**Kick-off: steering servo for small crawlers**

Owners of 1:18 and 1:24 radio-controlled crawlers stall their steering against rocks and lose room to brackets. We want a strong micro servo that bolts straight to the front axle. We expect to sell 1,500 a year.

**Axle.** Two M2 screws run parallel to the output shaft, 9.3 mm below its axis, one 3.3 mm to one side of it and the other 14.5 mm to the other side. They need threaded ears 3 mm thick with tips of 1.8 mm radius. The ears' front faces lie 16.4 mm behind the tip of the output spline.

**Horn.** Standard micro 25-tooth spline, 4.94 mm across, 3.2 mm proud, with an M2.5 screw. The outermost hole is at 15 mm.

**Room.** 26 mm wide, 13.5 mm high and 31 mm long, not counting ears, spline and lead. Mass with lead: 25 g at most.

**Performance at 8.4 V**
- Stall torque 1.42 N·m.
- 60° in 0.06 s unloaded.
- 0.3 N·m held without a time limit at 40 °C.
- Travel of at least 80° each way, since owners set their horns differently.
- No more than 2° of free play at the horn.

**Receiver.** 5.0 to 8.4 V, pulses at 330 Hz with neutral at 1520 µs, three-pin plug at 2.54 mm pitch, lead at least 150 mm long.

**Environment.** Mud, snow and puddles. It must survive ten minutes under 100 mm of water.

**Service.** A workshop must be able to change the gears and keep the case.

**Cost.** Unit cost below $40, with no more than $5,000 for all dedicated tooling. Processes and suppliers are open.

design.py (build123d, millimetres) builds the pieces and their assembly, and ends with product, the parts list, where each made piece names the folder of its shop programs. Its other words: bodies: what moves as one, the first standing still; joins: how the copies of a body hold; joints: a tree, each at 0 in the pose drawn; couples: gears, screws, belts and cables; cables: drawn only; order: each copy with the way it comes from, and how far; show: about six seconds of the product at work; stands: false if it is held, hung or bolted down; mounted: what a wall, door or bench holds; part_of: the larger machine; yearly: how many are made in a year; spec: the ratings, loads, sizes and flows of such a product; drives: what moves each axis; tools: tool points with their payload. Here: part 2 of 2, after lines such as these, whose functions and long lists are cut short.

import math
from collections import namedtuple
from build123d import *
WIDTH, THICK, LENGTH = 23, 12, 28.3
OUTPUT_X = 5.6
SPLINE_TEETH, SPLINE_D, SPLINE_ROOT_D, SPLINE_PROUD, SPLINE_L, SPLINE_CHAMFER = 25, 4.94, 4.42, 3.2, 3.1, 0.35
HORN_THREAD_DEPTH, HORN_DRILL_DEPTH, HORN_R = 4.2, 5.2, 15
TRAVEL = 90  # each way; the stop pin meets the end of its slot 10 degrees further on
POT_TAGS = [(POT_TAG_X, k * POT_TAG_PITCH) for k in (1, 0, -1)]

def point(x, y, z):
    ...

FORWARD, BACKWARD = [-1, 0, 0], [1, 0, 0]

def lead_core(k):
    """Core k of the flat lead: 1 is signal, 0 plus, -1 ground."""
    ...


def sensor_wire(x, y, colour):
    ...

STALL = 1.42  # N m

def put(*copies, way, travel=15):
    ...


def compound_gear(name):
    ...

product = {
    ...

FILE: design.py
    # Rails: VBAT, 5.0 to 8.4 V from the receiver, 1.15 A at the rated load and 4.8 A at stall, by the lead's middle core to J1.2, back through shunt R9 to J1.3.
    #        +3V3, 10 mA, from regulator U2, for controller U1 and the potentiometer.
    # Command: 330 Hz pulses, 1520 us at neutral, by the lead's top core to J1.1 and through R1 to U1.
    # Motor: its two tags are soldered into the board at M1 and driven by the bridge Q1 to Q4 (5 A each); Q5 and Q6 switch its high side.
    # Sensors, all to the ADC of U1: the potentiometer by three wires to RV1, the current at R9, and the motor's heat at thermistor R12, beside its can.
    # There is no brake, fan or stop button. The firmware, loaded at TP1, has to close the loop, store the centre, cut a stall back within 0.3 s,
    # keep the mean current to 0.75 A (0.9 W, winding 80 C) once the motor is warm, and switch the bridge off when the pulses cease; it is left out
    "cables": [*[lead_core(k) for k in (1, 0, -1)], *[sensor_wire(x, y, colour) for (x, y), colour in zip(POT_TAGS, ("red", "yellow", "black"))]],
    "order": [
        {"put": ["Middle case-1"]},
        put("Deck bush-1", way=FORWARD),
        put("Gear pin-1", way=FORWARD),
        put("Potentiometer body-1", "Potentiometer shaft-1", way=BACKWARD, travel=24),
        {"group": "motor", "steps": [{"put": ["Motor case-1", "Motor rotor-1"]}, put("Motor pinion-1", way=FORWARD, travel=4),
                                     put("Insulating disc-1", way=BACKWARD, travel=4), put("Board-1", way=BACKWARD, travel=4)]},
        put("@motor", way=BACKWARD, travel=18),  # with thermal grease round its can; the board's notch takes the peg
        put("Shim-1", way=FORWARD),
        compound_gear("Lower"), put("@Lower gear", way=FORWARD),  # teeth, bores and journals get MoS2 grease as they go in
        compound_gear("Centre"), put("@Centre gear", way=FORWARD),
        compound_gear("Upper"), put("@Upper gear", way=FORWARD),
        put("Shim-2", way=FORWARD),
        put("Bearing plate-1", way=FORWARD),
        {"group": "output shaft", "steps": [{"put": ["Output gear-1"]}, put("Stop pin-1", way=BACKWARD, travel=5), put("Drive plug-1", way=FORWARD)]},
        put("@output shaft", way=FORWARD),  # at mid-travel, with the potentiometer centred
        put("Case seal-1", way=FORWARD),
        {"group": "front", "steps": [{"put": ["Front cover-1"]}, put("Shaft seal-1", way=BACKWARD), put("Output bush-1", way=BACKWARD)]},
        put("@front", way=FORWARD),
        put("Case seal-2", way=BACKWARD),
        {"group": "rear", "steps": [{"put": ["Rear cover-1"]}, put("Grommet-1", way=FORWARD), put("Insulating sheet-1", way=FORWARD), put("Motor pad-1", way=FORWARD),
                                    put(*[f"Screw seal-{k}" for k in (1, 2, 3, 4)], way=BACKWARD, travel=4)]},
        put("@rear", way=BACKWARD),
        put(*[f"Case screw-{k}" for k in (1, 2, 3, 4)], way=BACKWARD, travel=24),
        put("Plug-1", way=[0, 0, 1]),  # it comes crimped on the lead, whose bare end is threaded through the grommet and soldered before the rear closes
    ],
    "show": [{"move": {"output": angle}, "seconds": seconds} for angle, seconds in ((45, 0.8), (-45, 1), (TRAVEL, 1.4), (-TRAVEL, 1.8), (0, 1))],
    "stands": False,
    "mounted": ["Middle case-1"],
    "part_of": "front axle of a radio-controlled crawler",
    "spec": {"grams": 24, "volts": 8.4, "mates": [["Output gear-1", "M2.5"], ["Middle case-1", "M2"]],
             "loads": [{"joint": "output", "newton_metres": STALL},
                       {"on": "Output gear-1", "newtons": round(1000 * STALL / HORN_R), "way": [0, 1, 0], "at": point(OUTPUT_X, 0, LENGTH + SPLINE_PROUD / 2)}]},
}
